**Kick-off memo: outdoor neutral grounding resistor cabinet**

Utilities with 10.5 kV networks need a resistance between a transformer's star point and earth, so that an earth fault draws a current their protection can see. We will build 200 a year. It is a mid-priced product.

**Electrical**
- An earth fault puts 6 kV, 50 Hz on the resistor for 10 s. Resistance is 15 ohm within 5% cold.
- At the tenth second at least 300 A must still flow.
- The resistor may rise 760 K at most (IEEE C57.32). Two hours pass between faults.
- 10 A may flow without end. Instruments are rated for 70 °C and must survive a full fault.
- Insulation to the cabinet: 28 kV for a minute, 60 kV impulse (IEC 60071-1).
- The station wants 5 A at 400 A, and 24 V DC signals for "earth fault" and "door locked". Faults are counted, and the count is read with the door locked.

**Site**
- Outdoors, -40 to +40 °C, IP23. No outside surface may rely on paint.
- At most 950 wide, 1100 deep and 2200 mm high without cables and their conduit, and 300 kg. A crane sets it on a flat concrete plinth with M12 anchors.
- The transformer's bar arrives overhead, with two 11 mm holes 30 mm apart, and may pull 500 N sideways.
- The site's earth strip takes an M10 lug from the resistor. The cabinet itself is earthed on an M16 stud. The control cable enters from below through an M40 gland.

**Service**
- A key-locked front door opens at least 120 degrees. Any resistor section must come out through it, carried by two people, at 40 kg or less.

**Maker**
- A switchgear cabinet works that assembles by hand in small batches. Its largest press gives 1000 t.

The designer's answer:

**What ten seconds of fault asks**

At 6 kV, 15 ohm passes 400 A. That is 2.4 MW, and 24 MJ in 10 s. Almost none of it leaves in that time, so the metal must store it. At 500 J/kg K and 760 K, 24 MJ / (500 x 760) gives 63 kg of working alloy as the least.

The other loads are smaller. 10 A in 15 ohm is 1.5 kW without end. The overhead bar pulls 500 N sideways at the top of the bushing. The crane lifts the whole cabinet.

**An alloy that keeps its resistance**

Stainless strip would be cheaper, but its resistance rises by about half on the way to 700 °C. The current would then fall to about 265 A, below the 300 A asked. Nickel-chromium rises about 9%, so 6000 / (15.1 x 1.09) leaves about 365 A.

The element is a grid of 2.5 mm strip, slotted into a zigzag of legs 10 mm wide. Allowing for the current's short cuts round the turns, 80 grids give about 335 m of path: 335 x 1.12 / 25 = 15.0 ohm, or 15.1 with the jumpers. The working alloy is about 69 kg. It rises 24 MJ / (69 x 500) = 700 K, and about 735 K at the lowest resistance allowed.

Each grid's middle band is set 16 mm to one side, so that the hot metal can flex as it grows.

**Four banks that two people can carry**

All 80 grids in one row, at a pitch of 19.3 mm, would be 1544 mm long and weigh over 100 kg. Two banks of 40 would weigh well over 40 kg each, and at about 966 mm over their end plates they would be wider than the whole cabinet may be. Four banks of 20 are 587 mm wide over their nuts and pass the 692 mm door opening. Each weighs about 30 kg: 20 kg of grids, 4 kg of end plates, and rods and spacers.

The banks stack 228 mm apart, with links alternately right and left, so that the current runs down through them in series.

**Insulation in three stages**

60 kV impulse asks 90 mm of air. Plain 90 mm posts above and below the stack, with as much air beside it, would make the cabinet 50 mm higher and wider. The grids must be insulated from their rods anyway, as each sits at its own voltage, so I use that gap too. In series there are 19 mm along the end spacer, 9 mm over the bush and 65 mm of post: 93 mm. The price is that rods and end plates float, and must be treated as live.

Spacers and bushes are steatite and the rod sleeves mica, since they sit against hot metal. The posts are moulded polyester (BMC) round brass inserts, away from the grids.

**Current in, and its measurement**

A copper stem 25 mm thick runs through a cast epoxy bushing in the roof, with silicone sheds outside. Under a 500 N pull at the upper hole, 285 mm above the flange, the epoxy core sees 143 N m / 5300 mm³ = 27 MPa, even with the copper ignored.

The current transformer is a ring round the bushing's tail: bore 66 mm over 48 mm. The bushing is its high-voltage insulation, so the ring needs none of its own. 400/5 A takes 80 turns. It feeds the station's protection and a relay, whose contact signals the fault and steps the counter.

**Getting rid of the heat**

A closed cabinet has about 5.3 m² of skin. At 6 W/m² K, 1.5 kW would warm it by about 47 K, to 87 °C on a hot day: too much for instruments rated 70 °C. So air passes through. It enters by 266 floor slots (0.11 m²) and by louvres behind the stack, and leaves by three screened windows under a hood at the top of the rear wall. I estimate a rise of 18 K.

A bright baffle shades the current transformer, and its apron leads hot air past the instrument panel to the outlet.

**A body without paint**

Painted steel would need upkeep, so the body is 304 sheet, 1.5 mm for walls and 2 mm for floor and roof, folded and welded. Only the feet are mild steel, galvanised. The frame inside is zinc coated and bolted with serrated flange bolts, which carry the earth through each joint.

**Keeping the door tight**

The foam pushes back with about 15 kPa on a 12 mm lip, 4.27 m round: 770 N. Half falls on the hinges and half on the lock side, too much for one catch on a 1.5 mm door. A three-point lock shares it: about 110 N at each of two rods and 165 N at the cam. Tubes stiffen the upright rims.

The cam also presses the door switch. It is pressed in 4 mm and switches at 2, at 56 mm from the spindle, so the station hears within about 2 degrees of the handle.

**Making it at 200 a year**

Most sheet parts are laser cut and folded, with no tools of their own. The rear wall is punched, because its louvres need forming.

Grids are different: 16,000 a year, each with about 8 m of slot edge, would be some 128 km of laser cutting. They are stamped. Cutting every slot at once would take 8 m x 2.5 mm x 600 N/mm² = 12 MN, about 1,200 t, more than the press has. One die therefore cuts the inner slots, another trims the edge slots, and the punches are stepped. A form die between them sets the middle band off.

Steatite is dry pressed and fired. Lock handle, hinges, relay, counter, switch, terminal blocks, tie rods and fasteners are bought.

**Order of assembly**

1. Weld the body and its door, and bolt on the feet.
2. Thread grids and spacers on sleeved rods, clamp them, weld the jumpers, add bushes and end plates, and measure each bank.
3. Bolt in the uprights, floor rails and posts, then the banks from the bottom up, then the upper posts and cross members.
4. Fit current transformer, bushing, baffle, links and bar.
5. Hang the panel, fitted out on the bench. Fit lock, seals and wiring.
6. Close the side covers, and test resistance and insulation.

**Check against the brief**

- Resistance: 15.1 ohm by calculation, with 14.25 to 15.75 allowed; the strip's tolerances have to be worked out, and each bank is measured.
- Current at 10 s: met by calculation, about 365 A.
- Temperature rise: 700 to 735 K on average, of 760. The hot spots inside the turns, and a start from metal warmed by 10 A, have to be worked out and tested.
- Two hours between faults: to be tested; I expect about one hour of cooling.
- Lasting 10 A: about 58 °C inside at 40 °C outside, and more in the sun, which has to be worked out; to be tested.
- Instruments after a full fault: not met on these figures, and the weakest point. The air may pass 120 °C for some minutes. Relay, terminals, foam seals and the bushing's tail have little or no margin. Relay, counter and terminals must move to a windowed box outside the hot air; its place within 950 x 1100 mm, clear of the side covers, and its warmth in the sun have to be worked out, and all of these parts tested, with the door switch and current transformer, which stay inside.
- 28 kV and 60 kV: not shown. How an impulse divides over the three stages has to be worked out: the posts may take most of it, and must then be longer. After that, to be tested with the earth lead off. The gaps are at the table's least values. The incoming bar's level run passes 97 mm over a cross member and 99 mm under the panel; 25 mm lower, it would have 72 mm over the cross member and rely on its silicone sleeve.
- 5 A output: met by the turns ratio; its error is to be tested. "Earth fault": met. "Door locked": not met, as the switch senses the handle and not the key, which needs its own contact. Count readable through the window: met.
- -40 to +40 °C and IP23: to be tested.
- No reliance on paint: met.
- Size: met without the instrument box, 824 x 960 x 1990 mm over roof, handle, hood and bushing.
- Mass: not shown yet. The estimate is 270 kg, which leaves 30 kg for the instrument box, the door stay and the stronger lifting parts together; to be weighed. The lift is not met: it is sized for 1350 N at each of two eyes, 275 kg in all. That is only 2% over the estimate. Bosses, knees and the sheet round them have to be worked out for twice the 300 kg allowed, 2950 N at each eye, on sloping slings, and test-lifted.
- 500 N pull: 27 MPa in the epoxy, but its sharp corner at the flange, creep and heat have to be worked out, as has the roof under it; both are to be tested.
- Bar, earth, gland and anchor interfaces: met, with 11 mm holes 30 mm apart, M10 lug, M16 stud, M40 hole and M12 anchors.
- Door: met, 170 degrees. It has no stay, so wind can swing it. A latching stay must hold it open, at 120 degrees or more; its arm's way past the gutter lip, the seals and the panel, and its strength in wind, have to be worked out.
- Section mass: met, about 30 kg. The bar, links and earth lead come off first, and the banks come out from the top down.
- Press: met with two cutting dies; about 5 m of edge in each takes 7.5 MN, or 765 t.
- Price: not costed; this must be done before release.

The model below still lacks the instrument box and the door stay, and I haven't redone the lift. I won't release it until all three and the other open points are settled and the tests listed above are passed.

design.py (build123d, millimetres) builds the pieces and their assembly, and ends with product, the parts list, where each made piece names the folder of its shop programs. Its other words: bodies: what moves as one, the first standing still; joins: how the copies of a body hold; joints: a tree, each at 0 in the pose drawn; after: joints that move first; holds_by: the pair that keeps a setting, or hand, or load; stops: copies that meet at the end of a range; loops: pins that close a linkage; followers: pushed along until they touch; order: each copy with the way it comes from, and how far; show: about six seconds of the product at work; stands: false if it is held, hung or bolted down; mounted: what a wall, door or bench holds; along: threaded on before the wire is fixed; yearly: how many are made in a year; spec: the ratings, loads, sizes and flows of such a product; tools: tool points with their payload; harnesses: wires and cables with their ends, holds and runs, cut to length. Part 1 of 4:

FILE: design.py
"""Neutral grounding resistor cabinet: 6 kV, 400 A for 10 s, 15 ohm, outdoors.

x to the right, y from the body's front face backwards, z up from the plinth.
"""
import math
from collections import defaultdict

from build123d import *


# ---------------------------------------------------------------- ratings
FAULT_VOLTS, FAULT_AMPS, HERTZ, CT_AMPS = 6000, 400, 50, 5  # a 10.5 kV network; 15 ohm takes 24 MJ in a fault of 10 s
# Insulation to the cabinet, with the earth lead lifted: 60 kV asks 90 of air. Bare live metal keeps that from earthed metal, and the bar is sleeved.
# Rods and end plates are joined to neither side, so the way over them has three gaps in series: end spacer 19, bush 9, post 65.
IMPULSE_KV = 60  # IEC 60071-1, class 12 kV: the level for a resistance-earthed network that clears its faults in 10 s

# ---------------------------------------------------------------- body
WIDTH, DEPTH, HEIGHT = 800, 750, 1525
WALL_T, DECK_T, PLATE_T = 1.5, 2, 3  # walls and door; floor, roof and brackets; rails and end plates
CORNER_R, OPENING_R, SMALL_R = 4, 3, 2  # corners of plates; of openings; of the floor and the relay's board
FOOT_H, FOOT_W, FOOT_T, FOOT_X = 140, 58, 6, 235  # FOOT_X: the channel's back
FOOT_BOLT_X, FOOT_BOLT_IN, END_BOLT_IN = 206, 80, 21  # the end bolts lead the wind's uplift into sill and rear wall
FOOT_BOLT_YS = (END_BOLT_IN, FOOT_BOLT_IN, DEPTH - FOOT_BOLT_IN, DEPTH - END_BOLT_IN)
FOOT_HOLES = [(FOOT_X - FOOT_BOLT_X, y - DEPTH / 2, s * FOOT_H / 2) for s, ys in ((1, FOOT_BOLT_YS), (-1, FOOT_BOLT_YS[1:-1])) for y in ys]
ANCHOR_LUG_W, ANCHOR_LUG_L = 52, 64
ANCHOR_X, ANCHOR_YS = 265, (62, DEPTH - 62)
FLOOR_Z, TOP_Z = FOOT_H + DECK_T, FOOT_H + HEIGHT
MID_Z = FOOT_H + HEIGHT / 2
OPENING_W, OPENING_H = 692, 1420
JAMB_W, LINTEL_H = (WIDTH - OPENING_W) / 2, (HEIGHT - OPENING_H) / 2
LIP_OUT, LIP_W = 18, 12  # the gutter lip round the opening
REAR_LAP, LAP_GAP = 25, 0.5  # the side walls' laps on the rear wall, and the floor's gap to them
ROOF_SIDE, ROOF_FRONT, ROOF_REAR, ROOF_RIM = 12, 12, 15, 18
VISOR_L, VISOR_SLOPE, SEAM_GAP = 38, 25, 0.2  # the roof's front sheds rain clear of the door; SEAM_GAP: at welded corners
ROOF_RIB_W, ROOF_RIB_H, ROOF_RIB_L, ROOF_RIB_Y = 40, 22, 790, 130  # either side of the bushing
ROOF_Z = TOP_Z + DECK_T
HATCH_W, HATCH_H, HATCH_Z, COVER_LAP, COVER_SCREW_OUT = 610, 1160, 890, 38, 26
COVER_SCREW_Y, COVER_SCREW_ZS = HATCH_W / 2 + COVER_SCREW_OUT, [k * (HATCH_H / 2 + COVER_SCREW_OUT) / 2 for k in range(-2, 3)]
COVER_SCREWS = [(s * COVER_SCREW_Y, z) for s in (-1, 1) for z in COVER_SCREW_ZS] + [(0, COVER_SCREW_ZS[0])]  # into clinch nuts behind the wall
COVER_LOCK = (0, COVER_SCREW_ZS[-1])  # a stud with its nut inside: it earths the cover, and only the unlocked door leads to it
HOOK_Y, HOOK_Z, HOOK_L, HOOK_H, HOOK_NOSE, HOOK_SLOT = 290, 609, 12, 7, 3, (4.5, 11)  # the cover hangs on two hooks while it is screwed
HATCH_R, COVER_HOLE, COVER_SCREW_L, COVER_LIFT = 25, 7.5, 12, HOOK_NOSE + 0.5  # COVER_LIFT: off its hooks
COVER_SEAL_OUT, COVER_SEAL_W, COVER_SEAL_T = 3, 12, 6
STOP_W, COVER_OUT, SIDE_STOP_L, CROSS_STOP_L = 20, 4, 1232, 560  # flat bars round the cover's back: it seats on them, with the foam squeezed by a third
LEDGE = 15  # the angles along the side openings
LOUVRE_L, LOUVRE_W, LOUVRE_H = 94, 17, 10.5
LOUVRE_PITCH, LOUVRE_COUNT, LOUVRE_ZS = (100, 21), (3, 16), (460, 920)  # two fields behind the stack, 0.07 m2
SCREEN_W, SCREEN_H, SCREEN_T = 350, 350, 0.8
SCREEN_SLOT, SCREEN_PITCH, SCREEN_COUNT = (44, 6), (47, 7.2), (2, 2)  # behind each louvre
OUTLET, OUTLET_PITCH, OUTLETS, OUTLET_Z = (236, 160), 248, 3, 1566  # windows at the top of the rear wall
OUTLET_SCREEN, OUTLET_SLOTS = (744, 174), (5, 22)  # it leaves them 0.087 m2
HOOD_W, HOOD_D, HOOD_H, HOOD_SLOPE, HOOD_Z = 744, 150, 175, 25, 1652  # it reaches below the windows, and is open downwards
BAFFLE_W, BAFFLE_DROP, BAFFLE_WEB, HANGER_W, HANGER_RELIEF = 600, 100, 105, 50, 4  # BAFFLE_WEB: from the bushing to its hangers and rear web
APRON_L, APRON_SLOPE, BAFFLE_STUDS = 120, 55, BAFFLE_W - HANGER_W  # the apron ends at the panel's lower rim
INLET_SLOT, INLET_PITCH, INLET_COUNT, INLET_Y = (66, 6), (8.5, 72), (40, 5), 543  # between the feet, 0.078 m2
SIDE_INLET_SLOT, SIDE_INLETS, SIDE_INLET_X, SIDE_INLET_Y = (84, 6), 33, 288, 584  # and outside them, 0.033 m2
EYE_X, EYE_Y, EYE_THREAD = 380, 340, 12  # lifting eyes, at the side walls, about in line with the centre of mass
EYE_STAGGER = 40  # the left eye stands forward and the right one back, so that the sling clears the sheds
BOSS_D, BOSS_H, BOSS_CHAMFER, KNEE_L, KNEE_LEG = 36, 22, 1, 140, 55
EARTH_X, EARTH_Z, EARTH_PAD, EARTH_PAD_T, EARTH_NUT_H = 120, 230, 50, 4, 8
ENTRY_Y, CONDUIT_X, GROMMET_X, GROMMET_HOLE, GLAND_HOLE = 78, -97, 83, 104, 40.4
CONDUIT_D, CONDUIT_BORE, CONDUIT_BEND, CONDUIT_RIB, CONDUIT_RIB_D = 34, 29, 70, 8, 38
CONDUIT_CUFF, GLAND_PLAY, GLAND_BARB = 38, 0.2, 0.6  # the plain end in the coupling; the gland's claw catches behind a rib
FOOT_PORT_Y, FOOT_PORT_Z, FOOT_PORT_D = 300, 85, 50  # the conduit's way through the foot
GLAND_D, GLAND_L, FITTING_AF, FITTING_HEX, FITTING_D, FITTING_H, CAP_H, CAP_THREAD, CABLE_D = 40, 12, 46, 8, 44, 26, 19, 11, 10
TAG_W, TAG_H, TAG_T, TAG_CORD, TAG_LOOP = 26, 64, 0.8, 102, 15
DUCT_W, DUCT_L, DUCT_Y, DUCT_Z, TUBE_R = 20, 900, 24, 690, 3  # a steel duct shades the control cable from the grids
DUCT_BUSH_L, DUCT_BUSH_RIM, DUCT_BUSH_BORE, DUCT_BUSH_GRIP = 6, 2, 12, 0.4  # it keeps the cable off the duct's edges
CONDUIT_WAY = [(-510, 195, 0), (-510, 195, 118), (-337, FOOT_PORT_Y, 118), (CONDUIT_X, FOOT_PORT_Y, 40),
               (CONDUIT_X, ENTRY_Y, 40), (CONDUIT_X, ENTRY_Y, FOOT_H - 10)]
CLEAR = {4: 4.5, 6: 6.6, 8: 9, 10: 11, 12: 14, 16: 17.5}  # clearance holes
PITCH, TAP_DRILL = {4: 0.7, 6: 1, 8: 1.25, 10: 1.5, 12: 1.75}, {4: 3.3, 6: 5, 8: 6.8, 12: 10.2}
TAP_MOUTH, DRILL_POINT = 0.3, 118  # TAP_MOUTH: a thread's countersink
CLINCH_HOLE, CLINCH_D, CLINCH_H, CLINCH_SHANK = {4: 5.4, 6: 8.7}, {4: 7.9, 6: 11}, {4: 2, 6: 4}, 0.9  # clinch nuts
PIVOT_D, PIVOT_L, PIVOT_HEAD, PIVOT_THREAD, PIVOT_HOLE = 8, 6.2, (13, 3.1), 9, 8.3  # a shoulder screw DIN 923 M6, and its eye
STUD_D, STUD_HOLE = 4, 5  # a clinch stud's seat, and the hole that goes over it
BOND_D = 6  # the studs of the 16 mm2 bonds; 400 A for 10 s asks 8.8 mm2
WALL_STUDS = {-1: {"CT earth": (390, 1535, STUD_D), "left wall": (165, 1572, BOND_D)},  # y, z and thread, inside the left wall
              1: {"right wall": (40, 500, BOND_D)}}  # and inside the right one

# ---------------------------------------------------------------- door
DOOR_W, DOOR_H, DOOR_RIM, DOOR_GAP, DOOR_OPEN, DOOR_MOST = 764, 1480, 23, 3, 88, 170
HINGE_D, HINGE_HALF, HINGE_REACH, HINGE_PIN, HINGE_SPAN = 12, 25, 8, 6, 1186
HINGE_X, HINGE_Y = DOOR_W / 2 + HINGE_REACH, -HINGE_REACH
SEAL_W, SEAL_T = 15, 10  # soft foam, squeezed to 6.5 on the gutter lip
RIM_TUBE, RIM_TUBE_L = (20, 15), 1470  # boxes each upright rim against the foam's push
RIB_X, RIB_W, RIB_H, RIB_L = -58, 30, 15, 1386
WINDOW_W, WINDOW_H, WINDOW_AT = 175, 90, (198, 1490 - MID_Z)
WINDOW_STUD_OUT = 12
PANE_T, WINDOW_RIM = 3, 24  # gasket, pane and frame lie on the door's outside
WINDOW_SEAL_T, WINDOW_SEAL_HOLE, PANE_HOLE = 3, 6.7, 8  # the foam grips the sleeves, and the pane has room to grow
WINDOW_SLEEVE = (4.3, 7, 5)  # between frame and door: they leave the foam squeezed by a third
WINDOW_STUDS = [(s * (WINDOW_W / 2 + WINDOW_STUD_OUT), 0) for s in (-1, 1)] + [(0, s * (WINDOW_H / 2 + WINDOW_STUD_OUT)) for s in (-1, 1)]
LOCK_X, LOCK_RIB_W, LOCK_BARREL, LOCK_BARREL_L, LOCK_HOLE = -308, 36, 22, 24, 22.4  # a three-point lock, on a second stiffener
LOCK_PLATE, LOCK_PLATE_T, LOCK_PLATE_DROP, LOCK_KEY_DROP = (34, 170, 8), 8, 60, 128  # the drops are from the spindle
HUB_D, HUB_H, GRIP, GRIP_X, GRIP_T = 26, 26, (120, 20), 52, 10
SPINDLE_D, SPINDLE_TAP, SQUARE, SQUARE_PLAY = 14, 14, 8, 0.2
CAM_L, CAM_W, CAM_T, CAM_LEAD, CAM_RAMP, CAM_CRANK = 64, 20, 5.7, 1, 20, 25  # CAM_CRANK: from the spindle to each rod's pivot
CAM_PLATE = 6  # ground to CAM_T, so that the rods' shoulder screws keep their play
LATCH_L, LATCH_W, LATCH_T, LATCH_LEAD, LATCH_RAMP = 707, 16, 5, 4, 14  # the rods wedge behind header and sill
GUIDE_H, GUIDE_WINDOW, GUIDE_Y = 38, (16.6, 5.4), (RIB_L + PLATE_T) / 2
STRIKER_X, STRIKER_W, STRIKER_ENDS, STRIKER_TOE, STRIKER_RAMP = -354, 8, (-46, 12), 1.5, 5
JAMB_DEPTH = DOOR_RIM + DOOR_GAP + WALL_T  # from the door's face to the back of the jamb
CAM_DEPTH = JAMB_DEPTH + LATCH_T  # the striker is as thick as the rods
SWITCH_X, SWITCH_W, SWITCH_H, SWITCH_T, SWITCH_HOLES = -364, 26, 56, 16, 20
WELD_STUD_L, WELD_FLANGE_D, WELD_FLANGE_T = 25, 5.5, 1  # the switch's studs, ISO 13918
PLUNGER_OUT, PLUNGER_PRESS, PLUNGER_TRAVEL, ROLLER_W = 18, 4, 6, 5  # it switches at 2; the roller is in line with the cam
SWITCH_Z = MID_Z + CAM_W / 2 + PLUNGER_OUT - PLUNGER_PRESS
DOOR_BOND = (305, WALL_STUDS[1]["right wall"][1] - MID_Z)  # on its back, within the seal
SADDLE_L, SADDLE_W, SADDLE_H, SADDLE_T, SADDLE_SPAN = 32, 8, 5, 1, 10  # welded bridges for stainless cable ties
SADDLE_DROP, BOND_WIRE = 65, 7.6  # the door's bond is tied under each stud

# ---------------------------------------------------------------- resistor banks
BANKS, BANK_H, BANK_D, STACK_Y = 4, 228, 300, 313
GRIDS, GRID_T, SPACER_L, SPACER_D, SPACER_CHAMFER = 20, 2.5, 16.8, 28, 0.6
GRID_PITCH = SPACER_L + GRID_T
LONG_SPACER_L = SPACER_L + GRID_PITCH
LEG_W, TURN_W, SLOT_W, SLOTS = 10, 10.5, 4, 25  # the zigzag of 0.19 ohm a grid
LEG_PITCH = LEG_W + SLOT_W
REAR_SLOT = 18  # the rods lie in line with the first slot and with this one
ROD_Y, ROD_Z, ROD_L = LEG_PITCH * REAR_SLOT / 2, 84, 568
RODS = [(-ROD_Y, ROD_Z), (-ROD_Y, -ROD_Z), (ROD_Y, ROD_Z), (ROD_Y, -ROD_Z), (0, 0)]
GRID_FRONT, GRID_D = -ROD_Y - SLOT_W / 2 - LEG_W, SLOTS * LEG_PITCH + LEG_W
FORK_PAST = 5  # a grid's edges hold the rods in open forks, which end so far past their axes
GRID_Z = ROD_Z + FORK_PAST
GRID_SET, SET_IN, SET_OUT = 16, 34, 66  # the middle band stands to the left; the slopes run from SET_IN to SET_OUT
GRID_MOUTH = 6  # half the gap between the two front legs
JUMPER_W, JUMPER_Z, CRANK_DROP = 17, 32, 3
JUMPER_Y = -ROD_Y - SLOT_W / 2 - JUMPER_W / 2
EAR_Y, EAR_Z, EAR_H, TERMINAL_EYE = -160, 20, 26, 26  # the terminal's bolt; its eye on the rod
MICA_D, MICA_BORE, MICA_SHORT, MICA_WASHER_D, MICA_WASHER_T, ROD_HOLE = 13, 10.3, 0.7, 23, GRID_T, 13.5  # the washer lies under the steel one
PACK_X = (GRIDS + 1) * GRID_PITCH / 2 + GRID_T / 2 + SPACER_L  # half the length over the spacers
END_X, END_FLANGE = 260, 30  # the end plate's inner face; its flanges end under the tips of the dome nuts
BUSH_D, BUSH_IN, BUSH_OUT, BUSH_R = 30, 6, 8, 2  # BUSH_IN, BUSH_OUT: the discs inside and outside the end plate
BUSH_NECK, BUSH_SEAT, BUSH_BORE, BUSH_NEST, BUSH_SOCKET = 20, 20.5, 10.4, 4.5, 5  # the neck nests in the outer bush, in silicone paste
POST_X, POST_Y, TIE_Y = 280, 100, 65  # holes in the flanges, for posts and for bolts between banks
POST_H, POST_FACE, POST_ROOT, POST_RIB, POST_RIB_PITCH = 65, 36, 34, 48, 18
POST_RIB_FOOT, POST_RIB_CREST, POST_R = 14, 3, 2
INSERT_AF, INSERT_L, INSERT_THREAD, INSERT_GROOVE = 14, 25, 14, (11, 3)  # the groove's diameter and width

# ---------------------------------------------------------------- rails
RAIL_W, SIDE_RAIL_H, RAIL_EDGE = 36, 20, 13  # RAIL_EDGE: from the free edge to the slots
SIDE_RAIL_X, SIDE_RAIL_L, FLOOR_RAIL_L, FLOOR_RAIL_LEG = 361, 730, 744, 688
RAIL_SLOT, RAIL_PITCH, FLOOR_RAIL_SLOTS = 65, 76, 7
SEAT_SLOT, FLOOR_RAIL_TAB = 40, 11  # where a floor rail laps on a side rail: the slot, and the tab's edge behind its bolt
RAIL_Z = FLOOR_Z + SIDE_RAIL_H + PLATE_T
STACK_Z = RAIL_Z + POST_H
BANK_ZS = [STACK_Z + (k + 0.5) * BANK_H for k in range(BANKS)]  # from the bottom up
STACK_TOP = STACK_Z + BANKS * BANK_H
CROSS_L, CROSS_H, CROSS_LEG, CROSS_WEB, CROSS_POST = 754, 30, 35, 5, 18  # CROSS_WEB: beyond each slot; CROSS_POST: from the upright to the post
CROSS_Z, CROSS_SLOT_Z = STACK_TOP + POST_H, 16.5
UPRIGHT_X, UPRIGHT_L, UPRIGHT_W, UPRIGHT_LEG, UPRIGHT_EDGE, UPRIGHT_SLOTS = 364, 1440, 24, 20, 9, 18  # their edges keep a post's height from the end plates
UPRIGHT_Z = FLOOR_Z + SIDE_RAIL_H + UPRIGHT_L / 2
UPRIGHT_YS = {-1: STACK_Y - TIE_Y - CROSS_POST, 1: STACK_Y + POST_Y + CROSS_POST}  # front and rear, where the cross members lie
UPRIGHT_HOLE = 700
CLEAT_ZS, CLEAT_W, CLEAT_LEG, CLEAT_SLOT = (262, UPRIGHT_Z + UPRIGHT_HOLE), 40, 20, 12

# ---------------------------------------------------------------- bushing, current transformer, bars
BUSHING_X, BUSHING_Y = -178, DEPTH / 2
SEAT_D, SEAT_T, SEAT_HOLE, FLANGE_D, FLANGE_T, FLANGE_PCD = 180, 12, 56, 130, 13, 100
FLANGE_BOLTS = PolarLocations(FLANGE_PCD / 2, 4, 45).locations
ORING_BORE, ORING_CORD, GROOVE_W, GROOVE_DEPTH = 68, 5, 6.8, 3.9  # squeezed 22 % when the flange seats
BUSHING_Z = ROOF_Z + SEAT_T  # under the flange
BUSHING_D, BUSHING_CORE, BUSHING_DOWN, BUSHING_UP, BUSHING_CHAMFER = 48, 40, 237, 246, 2
SHED_DS, SHED_FIRST, SHED_PITCH = (98, 116, 98, 116), 67, 40
SHED_ROOT, SHED_RIM, SHED_DROOP, SHED_R = 9, 3.5, 2, 1.5
STEM_D, PALM_T, PALM_DOWN, PALM_UP, PALM_END, PALM_PITCH = 25, 10, 36, 65, 12.5, 30
PALM_NECK, KEY_L, KEY_DEPTH, KEY_ZS = 5, 20, 1.5, (-215, 224)  # flats that key the stem in its resin
STEM_ENDS = (-BUSHING_DOWN - PALM_DOWN, BUSHING_UP + PALM_UP)
PALM_HOLES = (STEM_ENDS[0] + PALM_END, STEM_ENDS[1] - PALM_END - PALM_PITCH, STEM_ENDS[1] - PALM_END)
PALM_Z = BUSHING_Z + PALM_HOLES[0]
CRADLE_W, CRADLE_D, CRADLE_H, CRADLE_LIP = 200, 170, 95, 20
CT_Z = TOP_Z - CRADLE_H + DECK_T
CT_D, CT_BORE, CT_H, CT_EAR, CT_EAR_T, CT_NOSE = 140, 66, 52, 60, 10, 86
CT_R, CT_EAR_W, CT_NOSE_W, CT_NOSE_H, CT_TERMINAL_PITCH = 5, 26, 28, 46, 20
CORE_D, CORE_BORE, CORE_H, WINDING_T, CT_WIRE, CT_TURNS = 118, 88, 30, 3, 1.8, FAULT_AMPS // CT_AMPS
CT_HEAD_AF, CT_HEAD_L, CT_THREAD, CT_GROOVE = 10, 16, 9, (8, 3)
CT_TAIL_D, CT_TAIL_CHAMFER, CT_TERMINAL_L = 4, 0.4, CT_NOSE - CORE_D / 2 - 1
CT_TERMINALS = [Location((-CT_NOSE, 0, (CT_H + s * CT_TERMINAL_PITCH) / 2), (0, -90, 0)) for s in (1, -1)]  # S1, S2
BAR_W, BAR_T, BAR_END, BAR_SLEEVE_T, SLEEVE_BACK = 30, 4, 15, 1.5, 22  # SLEEVE_BACK: bare from the bolt
LINK_W, LINK_T, LINK_END, SLEEVE_T = 25, 3, 12.5, 0.6  # bar end 25
BAR_FRONT_Y, BAR_CRANK_Z = 112, 1336  # the level run keeps 97 from the cross member below it and 99 from the panel above
BAR_REAR_Y, BAR_FOOT_Z = BUSHING_Y - (PALM_T + BAR_T) / 2, BANK_ZS[-1] - EAR_Z
LEFT_EAR_X = -(GRIDS - 1) * GRID_PITCH / 2 - GRID_SET - GRID_T / 2  # the faces that the bars lie on
RIGHT_EAR_X = (GRIDS - 1) * GRID_PITCH / 2 - GRID_SET + GRID_T / 2
LUG_W, LUG_T, LUG_BARREL, LUG_NECK, LUG_L = 24, 4, 16.5, 22, 55  # lug M10 for 70 mm2
LEAD_D, BOOT_PAST, BOOT_BORE = 13.6, 20, 16  # the boot is stretched 3 % over the barrel
BRIDGE_H, BRIDGE_FOOT, BRIDGE_GAP, BRIDGE_TIE, BRIDGE_SLOT = 38, 20, 6, 24, (12, 4)  # the lead is tied to it under the grommet

# ---------------------------------------------------------------- instrument panel; places are from the middle of its face
PANEL_W, PANEL_H, PANEL_RIM, PANEL_Y, PANEL_Z = 690, 170, 22, 115, 1522
SHELF_D, SHELF_END = 70, 300  # the lower rim shades the wires behind the panel from the grids
NOTCH_XS, NOTCH_W, NOTCH_H, NOTCH_PROUD = (-80, 80, 160), 20, 14, 2  # the wires cross the top edge in notches, to pass under the header
PANEL_PIVOT, PANEL_OPEN = (-356, 27), 70  # the hinge: its x, and how far it stands before the face
TAB_W, TAB_NOSE, TAB_RELIEF, TAB_STOP = 24, 34, 4, 26  # the tabs' noses meet the stop studs TAB_STOP beyond the pivot
HINGE_EAR_T, HINGE_EAR_L, PANEL_PLAY = 4, 70, 0.5  # the panel stands between two ears
BRACKET_Y, BRACKET_H, BRACKET_WEB_X = UPRIGHT_YS[-1] - DECK_T, 156, 343  # BRACKET_Y: the front uprights' front face
BRACKET_BOLT, BRACKET_EDGES = CLEAT_ZS[1] - PANEL_Z, (14, 12)  # BRACKET_EDGES: beyond its front and rear holes
KNOB_X, KNOB_D, KNOB_H, KNOB_NECK_D, KNOB_NECK_H, KNOB_FLUTES, KNOB_CENTRE = 327, 20, 16, 16, 5, 10, 8
KNOB_SEAT, KNOB_KNURL = 12, 12.1  # the panel's hole, and the ferrule over its knurl
KNOB_STUD, KNOB_PIN, KNOB_SLOT = (5, 7), (2.5, 11), (6.5, 14)  # a quarter turn lays the cross pin over the bracket's slot
DIN_AT, DIN_L, DIN_W, DIN_H, DIN_T, DIN_TROUGH = (-304, 17), 98, 35, 7.5, 1, 27
DIN_SLOT, DIN_PITCH, DIN_SLOTS = (15, 5.3), 25, 4
DIN_SCREWS = DIN_PITCH * (DIN_SLOTS - 1)
TERMINALS, TERMINAL_W, TERMINAL_L, TERMINAL_H, TERMINAL_Y, END_STOP_W = 4, 8.2, 66, 40, 9, 6
TIER_HS = (11, 22)  # signals on the lower tier, the current transformer on the upper
TERMINAL_HOLE, TERMINAL_HOLE_PITCH, TERMINAL_HOLES = 5.6, 13, 4
RATING_AT, RATING_W, RATING_H, RATING_T, RATING_R, RATING_RIVETS, RIVET_HOLE = (-196, 2), 66, 32, 1, 1.5, (58, 24), 2.2
PANEL_BOND = (PANEL_PIVOT[0], WALL_STUDS[-1]["left wall"][1] - PANEL_Z)  # earth stud, on its back
RELAY_AT, RELAY_W, RELAY_H, RELAY_D, RELAY_BASE, RELAY_SCREWS = (118, -2), 86, 124, 112, 14, 136
RELAY_R, RELAY_WALL, RELAY_EAR_W, RELAY_EAR_T, RELAY_EAR_R, RELAY_NUTS = 9, 2.5, 24, 3, 7, 102
BORDER, BORDER_PITCH, BORDER_RIBS = (67, 104), 6, (9, 17)  # the ribbed border of the relay's cover
SCALE_Z, SCALE_R, SCALE_TICKS, SCALE_ARC, SCALE_SET = RELAY_D - 12, 36, 9, (234, 81), 245
RELAY_COIL_Y, RELAY_CONTACT_Y, RELAY_PITCH = 16, -28, 14  # pairs of terminals on its left side
RELAY_LUG, RELAY_LUG_SCREW = (9, 8, 8), (6, 2)
RELAY_BOARD_W, RELAY_BOARD_H, RELAY_BOARD_T, RELAY_BOARD_OFF = 132, 154, 3, -5
COUNTER_AT, COUNTER_W, COUNTER_H, COUNTER_D = (244, -5), 88, 80, 72
COUNTER_R, COUNTER_EDGE, COUNTER_DRAFT = 5, 2.5, 1
COUNTER_SCREWS, COUNTER_TAP, COUNTER_WIRE_X, COUNTER_WIRE_H, COUNTER_PITCH = 54, 9, -15, 6, 8
REGISTER_W, REGISTER_H, REGISTER_D, REGISTER_GAP = 40, 29, 24, 0.5
WHEEL_D, WHEEL_W, WHEEL_PITCH, WHEEL_Y, WHEEL_ROOM = 13.4, 9.6, 10.4, 2, (32, 14, 15)

# ---------------------------------------------------------------- standard parts
HEX = {4: (7, 2.8, 3.2), 6: (10, 4, 5.2), 8: (13, 5.3, 6.8), 10: (16, 6.4, 8.4), 12: (18, 7.5, 10.8), 16: (24, 10, 14.8)}  # flats, head, nut
WASHER = {8: (8.4, 16, 1.6), 10: (10.5, 20, 2), 12: (13, 24, 2.5), 16: (17, 30, 3)}
PAN_HEAD = {4: (8, 3.1), 6: (10.5, 3.3)}
SPRING_WASHER = {6: (6.4, 14, 1.5), 8: (8.4, 18, 2), 10: (10.5, 23, 2.5), 12: (13, 29, 3)}  # DIN 6796, drawn flat
LOCK_WASHER, WIDE_WASHER = {4: (4.3, 8, 0.5), 6: (6.4, 11, 0.7)}, (13, 37, 3)
FLANGE_NUT = {6: (10, 6, 14.2, 1.1), 8: (13, 8, 17.9, 1.2), 10: (15, 10, 21.8, 1.5)}  # DIN 6923: flats, height, the flange's diameter and rim
FRAME_BOLT_L = 16  # flange bolts DIN 6921 M8
RING_T = 0.8  # a ring terminal
DOME_HEX, DOME_H, DOME_THREAD, EYE_SHANK, ANCHOR_L = 8, 20, 12, 20.5, 35
LOOM_Z, SWITCH_LEAD_Z, TAG_X, TAG_Z = 1535, 1503, -335, 1458  # where the wires are tied

UP = (Align.CENTER, Align.CENTER, Align.MIN)
DOWN = (Align.CENTER, Align.CENTER, Align.MAX)
X, Y, Z = Vector(1, 0, 0), Vector(0, 1, 0), Vector(0, 0, 1)


# ================================================================ sketches and plain shapes
def folded(points, t, mid_radius=None):
    """The section of a sheet t thick along a mid-line; bends have an inside radius of t."""
    corners, radius = [Vector(p) for p in points], mid_radius or 1.5 * t
    ways = [(b - a).normalized() for a, b in zip(corners, corners[1:])]
    with BuildSketch() as section:
        with BuildLine():
            for off in (t / 2, -t / 2):
                last = corners[0] + Z.cross(ways[0]) * off
                for corner, a, b in zip(corners[1:], ways, ways[1:]):
                    setback = radius * math.tan(math.radians(a.get_angle(b)) / 2)
                    start, end = corner - a * setback + Z.cross(a) * off, corner + b * setback + Z.cross(b) * off
                    Line(last, start)
                    TangentArc(start, end, tangent=a)
                    last = end
                Line(last, corners[-1] + Z.cross(ways[-1]) * off)
            for k in (0, -1):
                Line(corners[k] + Z.cross(ways[k]) * t / 2, corners[k] - Z.cross(ways[k]) * t / 2)
        make_face()
    face = section.face()
    return face if face.normal_at().Z > 0 else -face


def block(xs, ys, zs, mode=Mode.ADD):
    """A box between limits, in the part being built."""
    return add(Solid.make_box(*(abs(b - a) for a, b in (xs, ys, zs)), Plane((min(xs), min(ys), min(zs)))), mode=mode)


def turned(profile):
    """A body about z from (radius, z) corners."""
    with BuildPart() as body:
        with BuildSketch(Plane.XZ):
            Polygon(*profile, align=None)
        revolve(axis=Axis.Z)
    return body.part


def ring(bore, d, length):
    with BuildPart() as body:
        with BuildSketch():
            Circle(d / 2)
            Circle(bore / 2, mode=Mode.SUBTRACT)
        extrude(amount=length)
    return body.part


def tapped(d, depth):
    """The room of a blind thread along +z: countersink, thread, three more pitches of core hole, and the drill's point."""
    r, core, drilled = d / 2, TAP_DRILL[d] / 2, depth + 3 * PITCH[d]
    point = core / math.tan(math.radians(DRILL_POINT / 2))
    return turned([(0, 0), (r + TAP_MOUTH, 0), (r, TAP_MOUTH), (r, depth), (core, depth), (core, drilled), (0, drilled + point)])


def pan(w, h, rim, t):
    """A sheet with its face on z = 0 and four rims folded to -z; the corners are closed by welding."""
    with BuildPart() as body:
        for plane, across, along in ((Plane.XZ, w, h), (Plane.YZ, h, w)):
            half = (across - t) / 2
            extrude(plane * folded([(-half, -rim), (-half, -t / 2), (half, -t / 2), (half, -rim)], t), amount=along / 2 - 2 * t, both=True)
        with BuildSketch(Plane.XY.offset(-rim)):
            with GridLocations(w - t, 0, 2, 1):
                Rectangle(t, h - 2 * (t + SEAM_GAP))
            with GridLocations(0, h - t, 1, 2):
                Rectangle(w - 2 * (t + SEAM_GAP), t)
        extrude(amount=rim - 2 * t)
    return body.part


def flat_frame(w, h, rim, t, holes, hole_d):
    """A flat frame round an opening w x h."""
    with BuildPart() as body:
        with BuildSketch():
            RectangleRounded(w + 2 * rim, h + 2 * rim, CORNER_R)
            RectangleRounded(w, h, OPENING_R, mode=Mode.SUBTRACT)
            with Locations(*holes):
                Circle(hole_d / 2, mode=Mode.SUBTRACT)
        extrude(amount=t)
    return body.part


# ================================================================ body
def make_foot():
    """Channel, its back on x = 0 and its flanges toward +x."""
    with BuildPart() as foot:
        with BuildSketch(Plane.XZ):  # flanges as thick as the web
            Rectangle(FOOT_W, FOOT_H, align=(Align.MIN, Align.CENTER))
            with Locations((FOOT_T, 0)):
                Rectangle(FOOT_W, FOOT_H - 2 * FOOT_T, align=(Align.MIN, Align.CENTER), mode=Mode.SUBTRACT)
        extrude(amount=DEPTH / 2, both=True)
        with Locations(*FOOT_HOLES):
            Hole(CLEAR[12] / 2, FOOT_T)
        with BuildSketch(Plane.YZ):
            with Locations(*[(s * (DEPTH / 2 - FOOT_PORT_Y), FOOT_PORT_Z - FOOT_H / 2) for s in (-1, 1)]):
                Circle(FOOT_PORT_D / 2)
        extrude(amount=FOOT_T, mode=Mode.SUBTRACT)
    return foot.part


def make_anchor_lug():
    with BuildPart() as lug:
        with BuildSketch() as outline:
            Rectangle(ANCHOR_LUG_W, ANCHOR_LUG_L, align=(Align.MIN, Align.CENTER))
            fillet(outline.vertices().group_by(Axis.X)[-1], CORNER_R)
            with Locations((ANCHOR_X - FOOT_X, 0)):
                Circle(CLEAR[12] / 2, mode=Mode.SUBTRACT)
        extrude(amount=FOOT_T)
    return lug.part


def make_floor():
    with BuildPart() as floor:
        with BuildSketch():
            with Locations((0, (DEPTH - WALL_T) / 2)):
                RectangleRounded(WIDTH - 2 * WALL_T, DEPTH - 3 * WALL_T, SMALL_R)
            with Locations((0, DEPTH - 2 * WALL_T)):  # out to the rear wall, between the side walls' laps
                Rectangle(WIDTH - 2 * (REAR_LAP + LAP_GAP), 2 * WALL_T)
            with Locations(*[(s * FOOT_BOLT_X, y) for s in (-1, 1) for y in FOOT_BOLT_YS]):
                Circle(CLEAR[12] / 2, mode=Mode.SUBTRACT)
            with Locations((CONDUIT_X, ENTRY_Y)):  # gland hole M40
                Circle(GLAND_HOLE / 2, mode=Mode.SUBTRACT)
            with Locations((GROMMET_X, ENTRY_Y)):
                Circle(GROMMET_HOLE / 2, mode=Mode.SUBTRACT)
            with Locations((0, INLET_Y)), GridLocations(*INLET_PITCH, *INLET_COUNT):
                SlotOverall(*INLET_SLOT, rotation=90, mode=Mode.SUBTRACT)
            with Locations((0, SIDE_INLET_Y)), GridLocations(2 * SIDE_INLET_X, INLET_PITCH[0], 2, SIDE_INLETS):
                SlotOverall(*SIDE_INLET_SLOT, mode=Mode.SUBTRACT)
        extrude(amount=DECK_T)
    return floor.part


def side_wall(side):
    """Side, jamb and gutter lip in one sheet; the origin is its outer front corner at the floor."""
    m, lip = WALL_T / 2, WALL_T / 2 - JAMB_W
    with BuildPart() as wall:
        extrude(folded([(-REAR_LAP, DEPTH - 3 * m), (-m, DEPTH - 3 * m), (-m, m), (lip, m), (lip, m - LIP_OUT), (LIP_W - JAMB_W, m - LIP_OUT)], WALL_T), amount=HEIGHT)
        for zs in ((0, LINTEL_H), (HEIGHT - LINTEL_H, HEIGHT)):  # the lip ends at sill and header
            block((-JAMB_W, 2 * WALL_T - JAMB_W), (0, WALL_T), zs, Mode.SUBTRACT)
            block((-JAMB_W, 0), (-LIP_OUT, 0), zs, Mode.SUBTRACT)
        with BuildSketch(Plane.YZ):
            with Locations((DEPTH / 2, HATCH_Z - FOOT_H)):
                RectangleRounded(HATCH_W, HATCH_H, HATCH_R)
                with Locations(*COVER_SCREWS):
                    Circle(CLINCH_HOLE[6] / 2)
                with Locations(COVER_LOCK), Locations((0, COVER_LIFT / 2)):
                    SlotCenterToCenter(COVER_LIFT, COVER_HOLE, rotation=90)
            for y, z, d in WALL_STUDS[side].values():
                with Locations((y, z - FOOT_H)):
                    Circle(d / 2)
        extrude(amount=-WALL_T, mode=Mode.SUBTRACT)
    return wall.part


def make_right_wall():
    return side_wall(1)


def make_left_wall():
    with BuildPart() as wall:
        add(side_wall(-1))
        mirror(about=Plane.YZ, mode=Mode.REPLACE)
    return wall.part


def make_lintel():
    """Header above the opening and, turned over, sill below it; z = 0 is the opening's edge."""
    m, face = WALL_T / 2, OPENING_W / 2 + 2 * WALL_T
    with BuildPart() as lintel:
        extrude(Plane.YZ * folded([(m, LINTEL_H), (m, m), (m - LIP_OUT, m), (m - LIP_OUT, LIP_W)], WALL_T), amount=OPENING_W / 2 + LIP_W, both=True)
        for s in (-1, 1):
            block((s * face, s * WIDTH / 2), (-WALL_T, WALL_T), (0, LINTEL_H), Mode.SUBTRACT)
    return lintel.part


def louvre():
    """A hood that stands highest along its lower, cut edge."""
    l, w, h = LOUVRE_L / 2, LOUVRE_W / 2, LOUVRE_H
    with BuildPart() as hood:
        with BuildSketch(Plane.YZ):
            Polygon((-w, 0), (w, 0), (-w, h), align=None)
        extrude(amount=l, both=True)
        with BuildSketch(Plane.XZ):
            Polygon((-l, 0), (l, 0), (l - h, h), (h - l, h), align=None)
        extrude(amount=w, both=True, mode=Mode.INTERSECT)
    return hood.part


def make_rear_wall():
    """Lies flat, outside up, about its middle."""
    hood = louvre()
    with BuildPart() as wall:
        with BuildSketch():
            Rectangle(WIDTH - 4 * WALL_T, HEIGHT)
            with Locations((-EARTH_X, EARTH_Z - MID_Z)):
                Circle(CLEAR[16] / 2, mode=Mode.SUBTRACT)
            with Locations((0, OUTLET_Z - MID_Z)), GridLocations(OUTLET_PITCH, 0, OUTLETS, 1):
                Rectangle(*OUTLET, mode=Mode.SUBTRACT)
        extrude(amount=WALL_T)
        for z, mode in ((WALL_T, Mode.ADD), (0, Mode.SUBTRACT)):
            with Locations(*[(0, field - MID_Z, z) for field in LOUVRE_ZS]), GridLocations(*LOUVRE_PITCH, *LOUVRE_COUNT):
                add(hood, mode=mode)
    return wall.part


def slotted_screen(size, openings, slots):
    with BuildPart() as screen:
        with BuildSketch():
            Rectangle(*size)
            with GridLocations(*openings), GridLocations(*SCREEN_PITCH, *slots):
                Rectangle(*SCREEN_SLOT, mode=Mode.SUBTRACT)
        extrude(amount=SCREEN_T)
    return screen.part


def make_vent_screen():
    return slotted_screen((SCREEN_W, SCREEN_H), (*LOUVRE_PITCH, *LOUVRE_COUNT), SCREEN_COUNT)


def make_outlet_screen():
    return slotted_screen(OUTLET_SCREEN, (OUTLET_PITCH, 0, OUTLETS, 1), OUTLET_SLOTS)


def make_rain_hood():
    """Its upper edge, the x axis, lies on the rear wall. A sloping top and two cheeks are folded from its face; the corners are closed by welding."""
    t, m, side, fall = WALL_T, WALL_T / 2, HOOD_W / 2, math.tan(math.radians(HOOD_SLOPE))
    top = [(y, -y * fall) for y in (m * fall, HOOD_D - 2 * t, HOOD_D - m)]
    cheek = [(y, -y * fall) for y in (0, HOOD_D - 2 * t)]
    with BuildPart() as hood:
        extrude(Plane.YZ * folded([top[0], top[2], (HOOD_D - m, -HOOD_H)], t), amount=side - 2 * t, both=True)
        extrude(Plane.YZ * folded(top[:2], t), amount=side - t - SEAM_GAP, both=True)  # out to the cheeks
        walls = folded([(m - side, 0), (m - side, HOOD_D - m), (side - m, HOOD_D - m), (side - m, 0)], t)
        extrude(Plane.XY.offset(-HOOD_H) * walls, amount=HOOD_H - HOOD_D * fall - 2 * t)
        with BuildSketch(Plane.YZ.offset(side - t), Plane.YZ.offset(-side)):
            Polygon((0, -HOOD_H), (HOOD_D - 2 * t, -HOOD_H), *cheek[::-1], align=None)
        extrude(amount=t)
    return hood.part


def make_heat_baffle():
    """Hangs under the roof ribs, z = 0. It shades the current transformer, the bushing's neck and the panel's back, and its apron leads the stack's air to the outlet."""
    m, apron_x = WALL_T / 2, BAFFLE_W / 2 - HANGER_W
    rear = [(ROOF_RIB_Y + ROOF_RIB_W / 2, -m), (BAFFLE_WEB, -m), (BAFFLE_WEB, m - BAFFLE_DROP)]
    front = [(-y, z) for y, z in rear[::-1]]
    apron = [front[0], Vector(front[0]) - X.rotate(Axis.Z, APRON_SLOPE) * APRON_L]
    with BuildPart() as baffle:
        extrude(Plane.YZ * folded(rear + apron, WALL_T), amount=apron_x, both=True)
        for s in (-1, 1):
            extrude(Plane.YZ.offset(s * apron_x) * folded(rear + front, WALL_T), amount=s * HANGER_W)
        with BuildSketch():
            with Locations((BUSHING_X, 0)):
                Circle(CORE_BORE / 2)
            with Locations((0, 2 * HANGER_RELIEF - BAFFLE_WEB - APRON_L / 2)), GridLocations(2 * apron_x, 0, 2, 1):
                SlotOverall(APRON_L, HANGER_RELIEF, rotation=90)
        extrude(amount=-BAFFLE_DROP - APRON_L, mode=Mode.SUBTRACT)
        with GridLocations(BAFFLE_STUDS, 2 * ROOF_RIB_Y, 2, 2):
            Hole(CLEAR[8] / 2)  # wide, for studs M6 on two welded ribs
    return baffle.part


def make_roof():
    """Its top is z = 0. Rims at the sides and rear, and a visor that slopes down between the side rims; the corners are closed by welding."""
    t, m, side, rear = DECK_T, DECK_T / 2, WIDTH / 2 + ROOF_SIDE, DEPTH + ROOF_REAR
    brow, down = Vector(-ROOF_FRONT, -m), -X.rotate(Axis.Z, VISOR_SLOPE)
    drip = brow + down * VISOR_L
    with BuildPart() as roof:
        extrude(Plane.YZ * folded([drip, brow, (rear - m, -m), (rear - m, -ROOF_RIM)], t), amount=side - 2 * t, both=True)
        rims = folded([(m - side, -ROOF_RIM), (m - side, -m), (side - m, -m), (side - m, -ROOF_RIM)], t)
        extrude(Plane.XZ.offset(2 * t - rear) * rims, amount=rear + ROOF_FRONT - 3 * t)
        for flange in ([drip, brow + down * t], [(rear - m, -2 * t), (rear - m, -ROOF_RIM)]):  # out to the side rims
            extrude(Plane.YZ * folded(flange, t), amount=side - t - SEAM_GAP, both=True)
        with BuildSketch(Plane.YZ.offset(side - t), Plane.YZ.offset(-side)):
            end = rear - t - SEAM_GAP
            Polygon((end, -ROOF_RIM), (end, -2 * t), brow + down * (m - 2 * t) / down.Y, drip, (drip.X, -ROOF_RIM), align=None)
        extrude(amount=t)
        with Locations((BUSHING_X, BUSHING_Y)):
            Hole(SEAT_HOLE / 2)
    return roof.part


def channel(w, h, length, t):
    """A stiffener along y; its legs end on z = 0 and its back lies toward -z."""
    x, z = (w - t) / 2, t / 2 - h
    with BuildPart() as rib:
        extrude(Plane.XZ * folded([(-x, 0), (-x, z), (x, z), (x, 0)], t), amount=length / 2, both=True)
    return rib.part


def make_roof_rib():
    with BuildPart() as rib:
        add(channel(ROOF_RIB_W, ROOF_RIB_H, ROOF_RIB_L, DECK_T))
        with GridLocations(0, BAFFLE_STUDS, 1, 2):
            Hole(6 / 2)  # for clinch studs M6
    return rib.part


def box_tube(w, h, length):
    """Welded tube along y, about its middle."""
    with BuildPart() as tube:
        with BuildSketch(Plane.XZ):
            RectangleRounded(w, h, TUBE_R)
            RectangleRounded(w - 2 * WALL_T, h - 2 * WALL_T, TUBE_R - WALL_T, mode=Mode.SUBTRACT)
        extrude(amount=length / 2, both=True)
    return tube.part


def make_cable_duct():
    return box_tube(DUCT_W, DUCT_W, DUCT_L)


def make_duct_bush():
    """Its rim lies on an end of the duct, z = 0."""
    plug = DUCT_W - 2 * WALL_T + DUCT_BUSH_GRIP
    with BuildPart() as bush:
        for width, radius, height in ((DUCT_W, TUBE_R, DUCT_BUSH_RIM), (plug, TUBE_R - WALL_T, -DUCT_BUSH_L)):
            with BuildSketch():
                RectangleRounded(width, width, radius)
            extrude(amount=height)
        Hole(DUCT_BUSH_BORE / 2)
    return bush.part


def make_lifting_boss():
    with BuildPart() as boss:
        Cylinder(BOSS_D / 2, BOSS_H, align=UP)
        chamfer(boss.edges().sort_by(Axis.Z)[-1], BOSS_CHAMFER)
        with Locations((0, 0, BOSS_H)):
            CounterSinkHole(EYE_THREAD / 2, EYE_THREAD / 2 + TAP_MOUTH, counter_sink_angle=90)  # M12, for an eye bolt DIN 580
    return boss.part


def make_lifting_knee():
    """Angle under a lifting boss, which leads the lift from the roof into the side wall; its heel is the y axis."""
    m = PLATE_T / 2
    with BuildPart() as knee:
        extrude(Plane.XZ * folded([(KNEE_LEG, -m), (m, -m), (m, -KNEE_LEG)], PLATE_T), amount=KNEE_L / 2, both=True)
    return knee.part


def make_side_cover():
    with BuildPart() as cover:
        with BuildSketch():
            RectangleRounded(HATCH_W + 2 * COVER_LAP, HATCH_H + 2 * COVER_LAP, CORNER_R)
            with Locations(*COVER_SCREWS):
                Circle(COVER_HOLE / 2, mode=Mode.SUBTRACT)
            with Locations(COVER_LOCK):
                Circle(BOND_D / 2, mode=Mode.SUBTRACT)
            with Locations((-HOOK_Y, HOOK_Z), (HOOK_Y, HOOK_Z)):
                Rectangle(*HOOK_SLOT, align=(Align.CENTER, Align.MAX), mode=Mode.SUBTRACT)
        extrude(amount=WALL_T)
    return cover.part


def stop_bar(length, holes):
    """Flat bar along y, which the screws clamp between cover and wall."""
    with BuildPart() as bar:
        Box(STOP_W, length, COVER_OUT, align=UP)
        with Locations(*[(0, y) for y in holes]):
            Hole(COVER_HOLE / 2)
    return bar.part


def make_long_cover_bar():
    return stop_bar(SIDE_STOP_L, COVER_SCREW_ZS)


def make_short_cover_bar():
    """Ends short of the hooks, so that rain drains past it."""
    return stop_bar(CROSS_STOP_L, [0])


def make_cover_hook():
    """Stands out from the wall along x; the cover's slot hangs on y = 0."""
    throat = HOOK_L - HOOK_NOSE
    with BuildPart() as hook:
        with BuildSketch() as outline:
            Polygon((0, 0), (0, -HOOK_H), (HOOK_L, -HOOK_H), (HOOK_L, HOOK_NOSE), (throat, HOOK_NOSE), (throat, 0), align=None)
            fillet(outline.vertices().group_by(Axis.X)[-1], SMALL_R)
        extrude(amount=PLATE_T / 2, both=True)
    return hook.part


def make_cover_gasket():
    with BuildPart() as gasket:
        with BuildSketch():
            for out, mode in ((COVER_SEAL_OUT + COVER_SEAL_W, Mode.ADD), (COVER_SEAL_OUT, Mode.SUBTRACT)):
                RectangleRounded(HATCH_W + 2 * out, HATCH_H + 2 * out, HATCH_R + out, mode=mode)
        extrude(amount=COVER_SEAL_T)
    return gasket.part


def make_wall_stiffener():
    """Angle along the upper and lower edge of a side opening; its heel is the y axis."""
    m = WALL_T / 2
    with BuildPart() as angle:
        extrude(Plane.XZ * folded([(LEDGE, m), (m, m), (m, LEDGE)], WALL_T), amount=HATCH_W / 2 + LEDGE, both=True)
    return angle.part


def make_earth_pad():
    with BuildPart() as pad:
        with BuildSketch():
            RectangleRounded(EARTH_PAD, EARTH_PAD, CORNER_R)
            Circle(CLEAR[16] / 2, mode=Mode.SUBTRACT)
        extrude(amount=EARTH_PAD_T)
    return pad.part


# ================================================================ rails
def rail_section(height):
    """A slotted flange on top, z = 0, and a leg down to the floor."""
    leg = RAIL_W - RAIL_EDGE - PLATE_T / 2
    return Plane.YZ * folded([(-RAIL_EDGE, -PLATE_T / 2), (leg, -PLATE_T / 2), (leg, -height)], PLATE_T)


def make_side_rail():
    seats = [s * (STACK_Y + k * POST_Y - DEPTH / 2) for s in (-1, 1) for k in (-1, 1)]  # under the floor rails, either way round
    with BuildPart() as rail:
        extrude(rail_section(SIDE_RAIL_H), amount=SIDE_RAIL_L / 2, both=True)
        with BuildSketch():
            with Locations(*[(x, 0) for x in seats]):
                SlotOverall(SEAT_SLOT, CLEAR[8])
            with Locations(*[(s * (max(seats) + k * RAIL_PITCH), 0) for s in (-1, 1) for k in (1, 2)]):
                SlotOverall(RAIL_SLOT, CLEAR[8])
        extrude(amount=-PLATE_T, mode=Mode.SUBTRACT)
    return rail.part


def make_floor_rail():
    with BuildPart() as rail:
        extrude(rail_section(RAIL_Z - FLOOR_Z), amount=FLOOR_RAIL_L / 2, both=True)
        for s in (-1, 1):  # only the flange laps over the side rails
            block((s * FLOOR_RAIL_LEG / 2, s * FLOOR_RAIL_L / 2), (FLOOR_RAIL_TAB, RAIL_W), (-RAIL_W, 0), Mode.SUBTRACT)
        with BuildSketch():
            with GridLocations(RAIL_PITCH, 0, FLOOR_RAIL_SLOTS, 1):
                SlotOverall(RAIL_SLOT, CLEAR[8])
            with Locations(*[(s * x, 0) for s in (-1, 1) for x in (POST_X, SIDE_RAIL_X)]):
                Circle(CLEAR[8] / 2)
        extrude(amount=-PLATE_T, mode=Mode.SUBTRACT)
    return rail.part

def make_upright():
    """Slotted angle about its middle; the cross member lies on y = 0."""
    leg = UPRIGHT_W - UPRIGHT_EDGE - DECK_T / 2
    with BuildPart() as upright:
        extrude(folded([(-UPRIGHT_EDGE, -DECK_T / 2), (leg, -DECK_T / 2), (leg, -UPRIGHT_LEG)], DECK_T), amount=UPRIGHT_L / 2, both=True)
        with BuildSketch(Plane.XZ):
            with GridLocations(0, RAIL_PITCH, 1, UPRIGHT_SLOTS):
                SlotOverall(RAIL_SLOT, CLEAR[8], rotation=90)
            with GridLocations(0, 2 * UPRIGHT_HOLE, 1, 2):
                Circle(CLEAR[8] / 2)
        extrude(amount=DECK_T, mode=Mode.SUBTRACT)
    return upright.part


def make_cleat():
    """Holds an upright off the side wall; the origin is its bolt."""
    leg = WIDTH / 2 - WALL_T - UPRIGHT_X - DECK_T / 2
    with BuildPart() as cleat:
        extrude(folded([(-UPRIGHT_EDGE, DECK_T / 2), (leg, DECK_T / 2), (leg, CLEAT_LEG)], DECK_T), amount=CLEAT_W / 2, both=True)
        with BuildSketch(Plane.XZ):
            SlotOverall(CLEAT_SLOT, CLEAR[8])
        extrude(amount=-DECK_T, mode=Mode.SUBTRACT)
    return cleat.part


def make_cross_member():
    """Angle with its heel on the x axis; the upper posts hang under it."""
    m = PLATE_T / 2
    with BuildPart() as member:
        extrude(Plane.YZ * folded([(m, CROSS_H), (m, m), (CROSS_LEG, m)], PLATE_T), amount=CROSS_L / 2, both=True)
        with BuildSketch(Plane.XZ):
            with Locations(*[(s * ((CROSS_L - RAIL_SLOT) / 2 - CROSS_WEB), CROSS_SLOT_Z) for s in (-1, 1)]):
                SlotOverall(RAIL_SLOT, CLEAR[8])
        extrude(amount=-PLATE_T, mode=Mode.SUBTRACT)
        with Locations((-POST_X, CROSS_POST), (POST_X, CROSS_POST)):
            Hole(CLEAR[8] / 2)
    return member.part


def insert_blank():
    """Hexagon against turning, groove against pulling out."""
    with BuildPart() as blank:
        with BuildSketch():
            RegularPolygon(INSERT_AF / 2, 6, major_radius=False)
        extrude(amount=INSERT_L)
        with Locations((0, 0, INSERT_THREAD)):
            add(ring(INSERT_GROOVE[0], 2 * INSERT_AF, INSERT_GROOVE[1]), mode=Mode.SUBTRACT)
    return blank.part


def make_post_insert():
    with BuildPart() as insert:
        add(insert_blank())
        add(tapped(8, INSERT_THREAD), mode=Mode.SUBTRACT)
    return insert.part


def make_post_insulator():
    ribs = [POST_H / 2 + k * POST_RIB_PITCH for k in (-1, 0, 1)]
    rib = [(POST_ROOT, -POST_RIB_FOOT), (POST_RIB, -POST_RIB_CREST), (POST_RIB, POST_RIB_CREST), (POST_ROOT, POST_RIB_FOOT)]
    flank = [(d / 2, z + width / 2) for z in ribs for d, width in rib]
    with BuildPart() as post:
        with BuildSketch(Plane.XZ) as profile:
            Polygon((0, 0), (POST_FACE / 2, 0), *flank, (POST_FACE / 2, POST_H), (0, POST_H), align=None)
            fillet(profile.vertices().filter_by_position(Axis.Y, 1, POST_H - 1), POST_R)
        revolve(axis=Axis.Z)
        with Locations(Location(), Location((0, 0, POST_H), (180, 0, 0))):
            add(insert_blank(), mode=Mode.SUBTRACT)
    return post.part


# ================================================================ resistor bank; pieces lie about the middle rod
SLOPE = [(0, GRID_Z), (0, SET_OUT), (-GRID_SET, SET_IN)]  # a grid's mid-line from its top edge to its middle band
JUMPER_LINE = [(GRID_T, JUMPER_Z), (GRID_T, CRANK_DROP), (SPACER_L, -CRANK_DROP), (SPACER_L, -JUMPER_Z)]


def grid_slots():
    """The upper half's slots as (y, from z, to z): open to the middle slit and to the edge in turn. Those in line with a rod stop a turn's width short of it."""
    slots = []
    for k in range(SLOTS):
        if k % 2:
            reach = ((ROD_HOLE if 2 * k == REAR_SLOT else SLOT_W) / 2 + TURN_W, GRID_Z + SLOT_W)
        else:
            reach = (-SLOT_W, (ROD_Z - ROD_HOLE / 2 if k in (0, REAR_SLOT) else GRID_Z) - TURN_W)
        slots.append((k * LEG_PITCH - ROD_Y, *reach))
    return slots


def rod_fork():
    """The cut for a rod at the origin, open toward +y."""
    with BuildSketch() as fork, Locations((0, FORK_PAST)):
        SlotCenterToCenter(2 * FORK_PAST, ROD_HOLE, rotation=90)
    return fork.sketch


def make_grid():
    """The current enters the lower front leg, zigzags to the rear and returns to the upper front leg."""
    with BuildPart() as grid:
        extrude(Plane.XZ.offset(-GRID_FRONT) * folded(SLOPE + [(x, -z) for x, z in SLOPE[::-1]], GRID_T), amount=-GRID_D)
        with BuildSketch(Plane.YZ):
            for y, z0, z1 in grid_slots():
                with Locations((y, (z0 + z1) / 2), (y, -(z0 + z1) / 2)):
                    SlotOverall(z1 - z0, SLOT_W, rotation=90)
            with Locations((-ROD_Y, 0)):
                Rectangle((SLOTS - 1) * LEG_PITCH, SLOT_W, align=(Align.MIN, Align.CENTER))
                Rectangle(LEG_PITCH, 2 * GRID_MOUTH, align=(Align.MAX, Align.CENTER))
            Circle(ROD_HOLE / 2)
            with Locations(*[Location((y, z), 180 * (z < 0)) for y, z in RODS if z]):
                add(rod_fork())
        extrude(amount=2 * GRID_SET, both=True, mode=Mode.SUBTRACT)
    return grid.part


def make_jumper():
    """From the upper front leg of one grid to the lower front leg of the next; x = 0 is the first one's middle band."""
    with BuildPart() as jumper:
        extrude(Plane.XZ * folded(JUMPER_LINE, GRID_T), amount=JUMPER_W / 2, both=True)
    return jumper.part
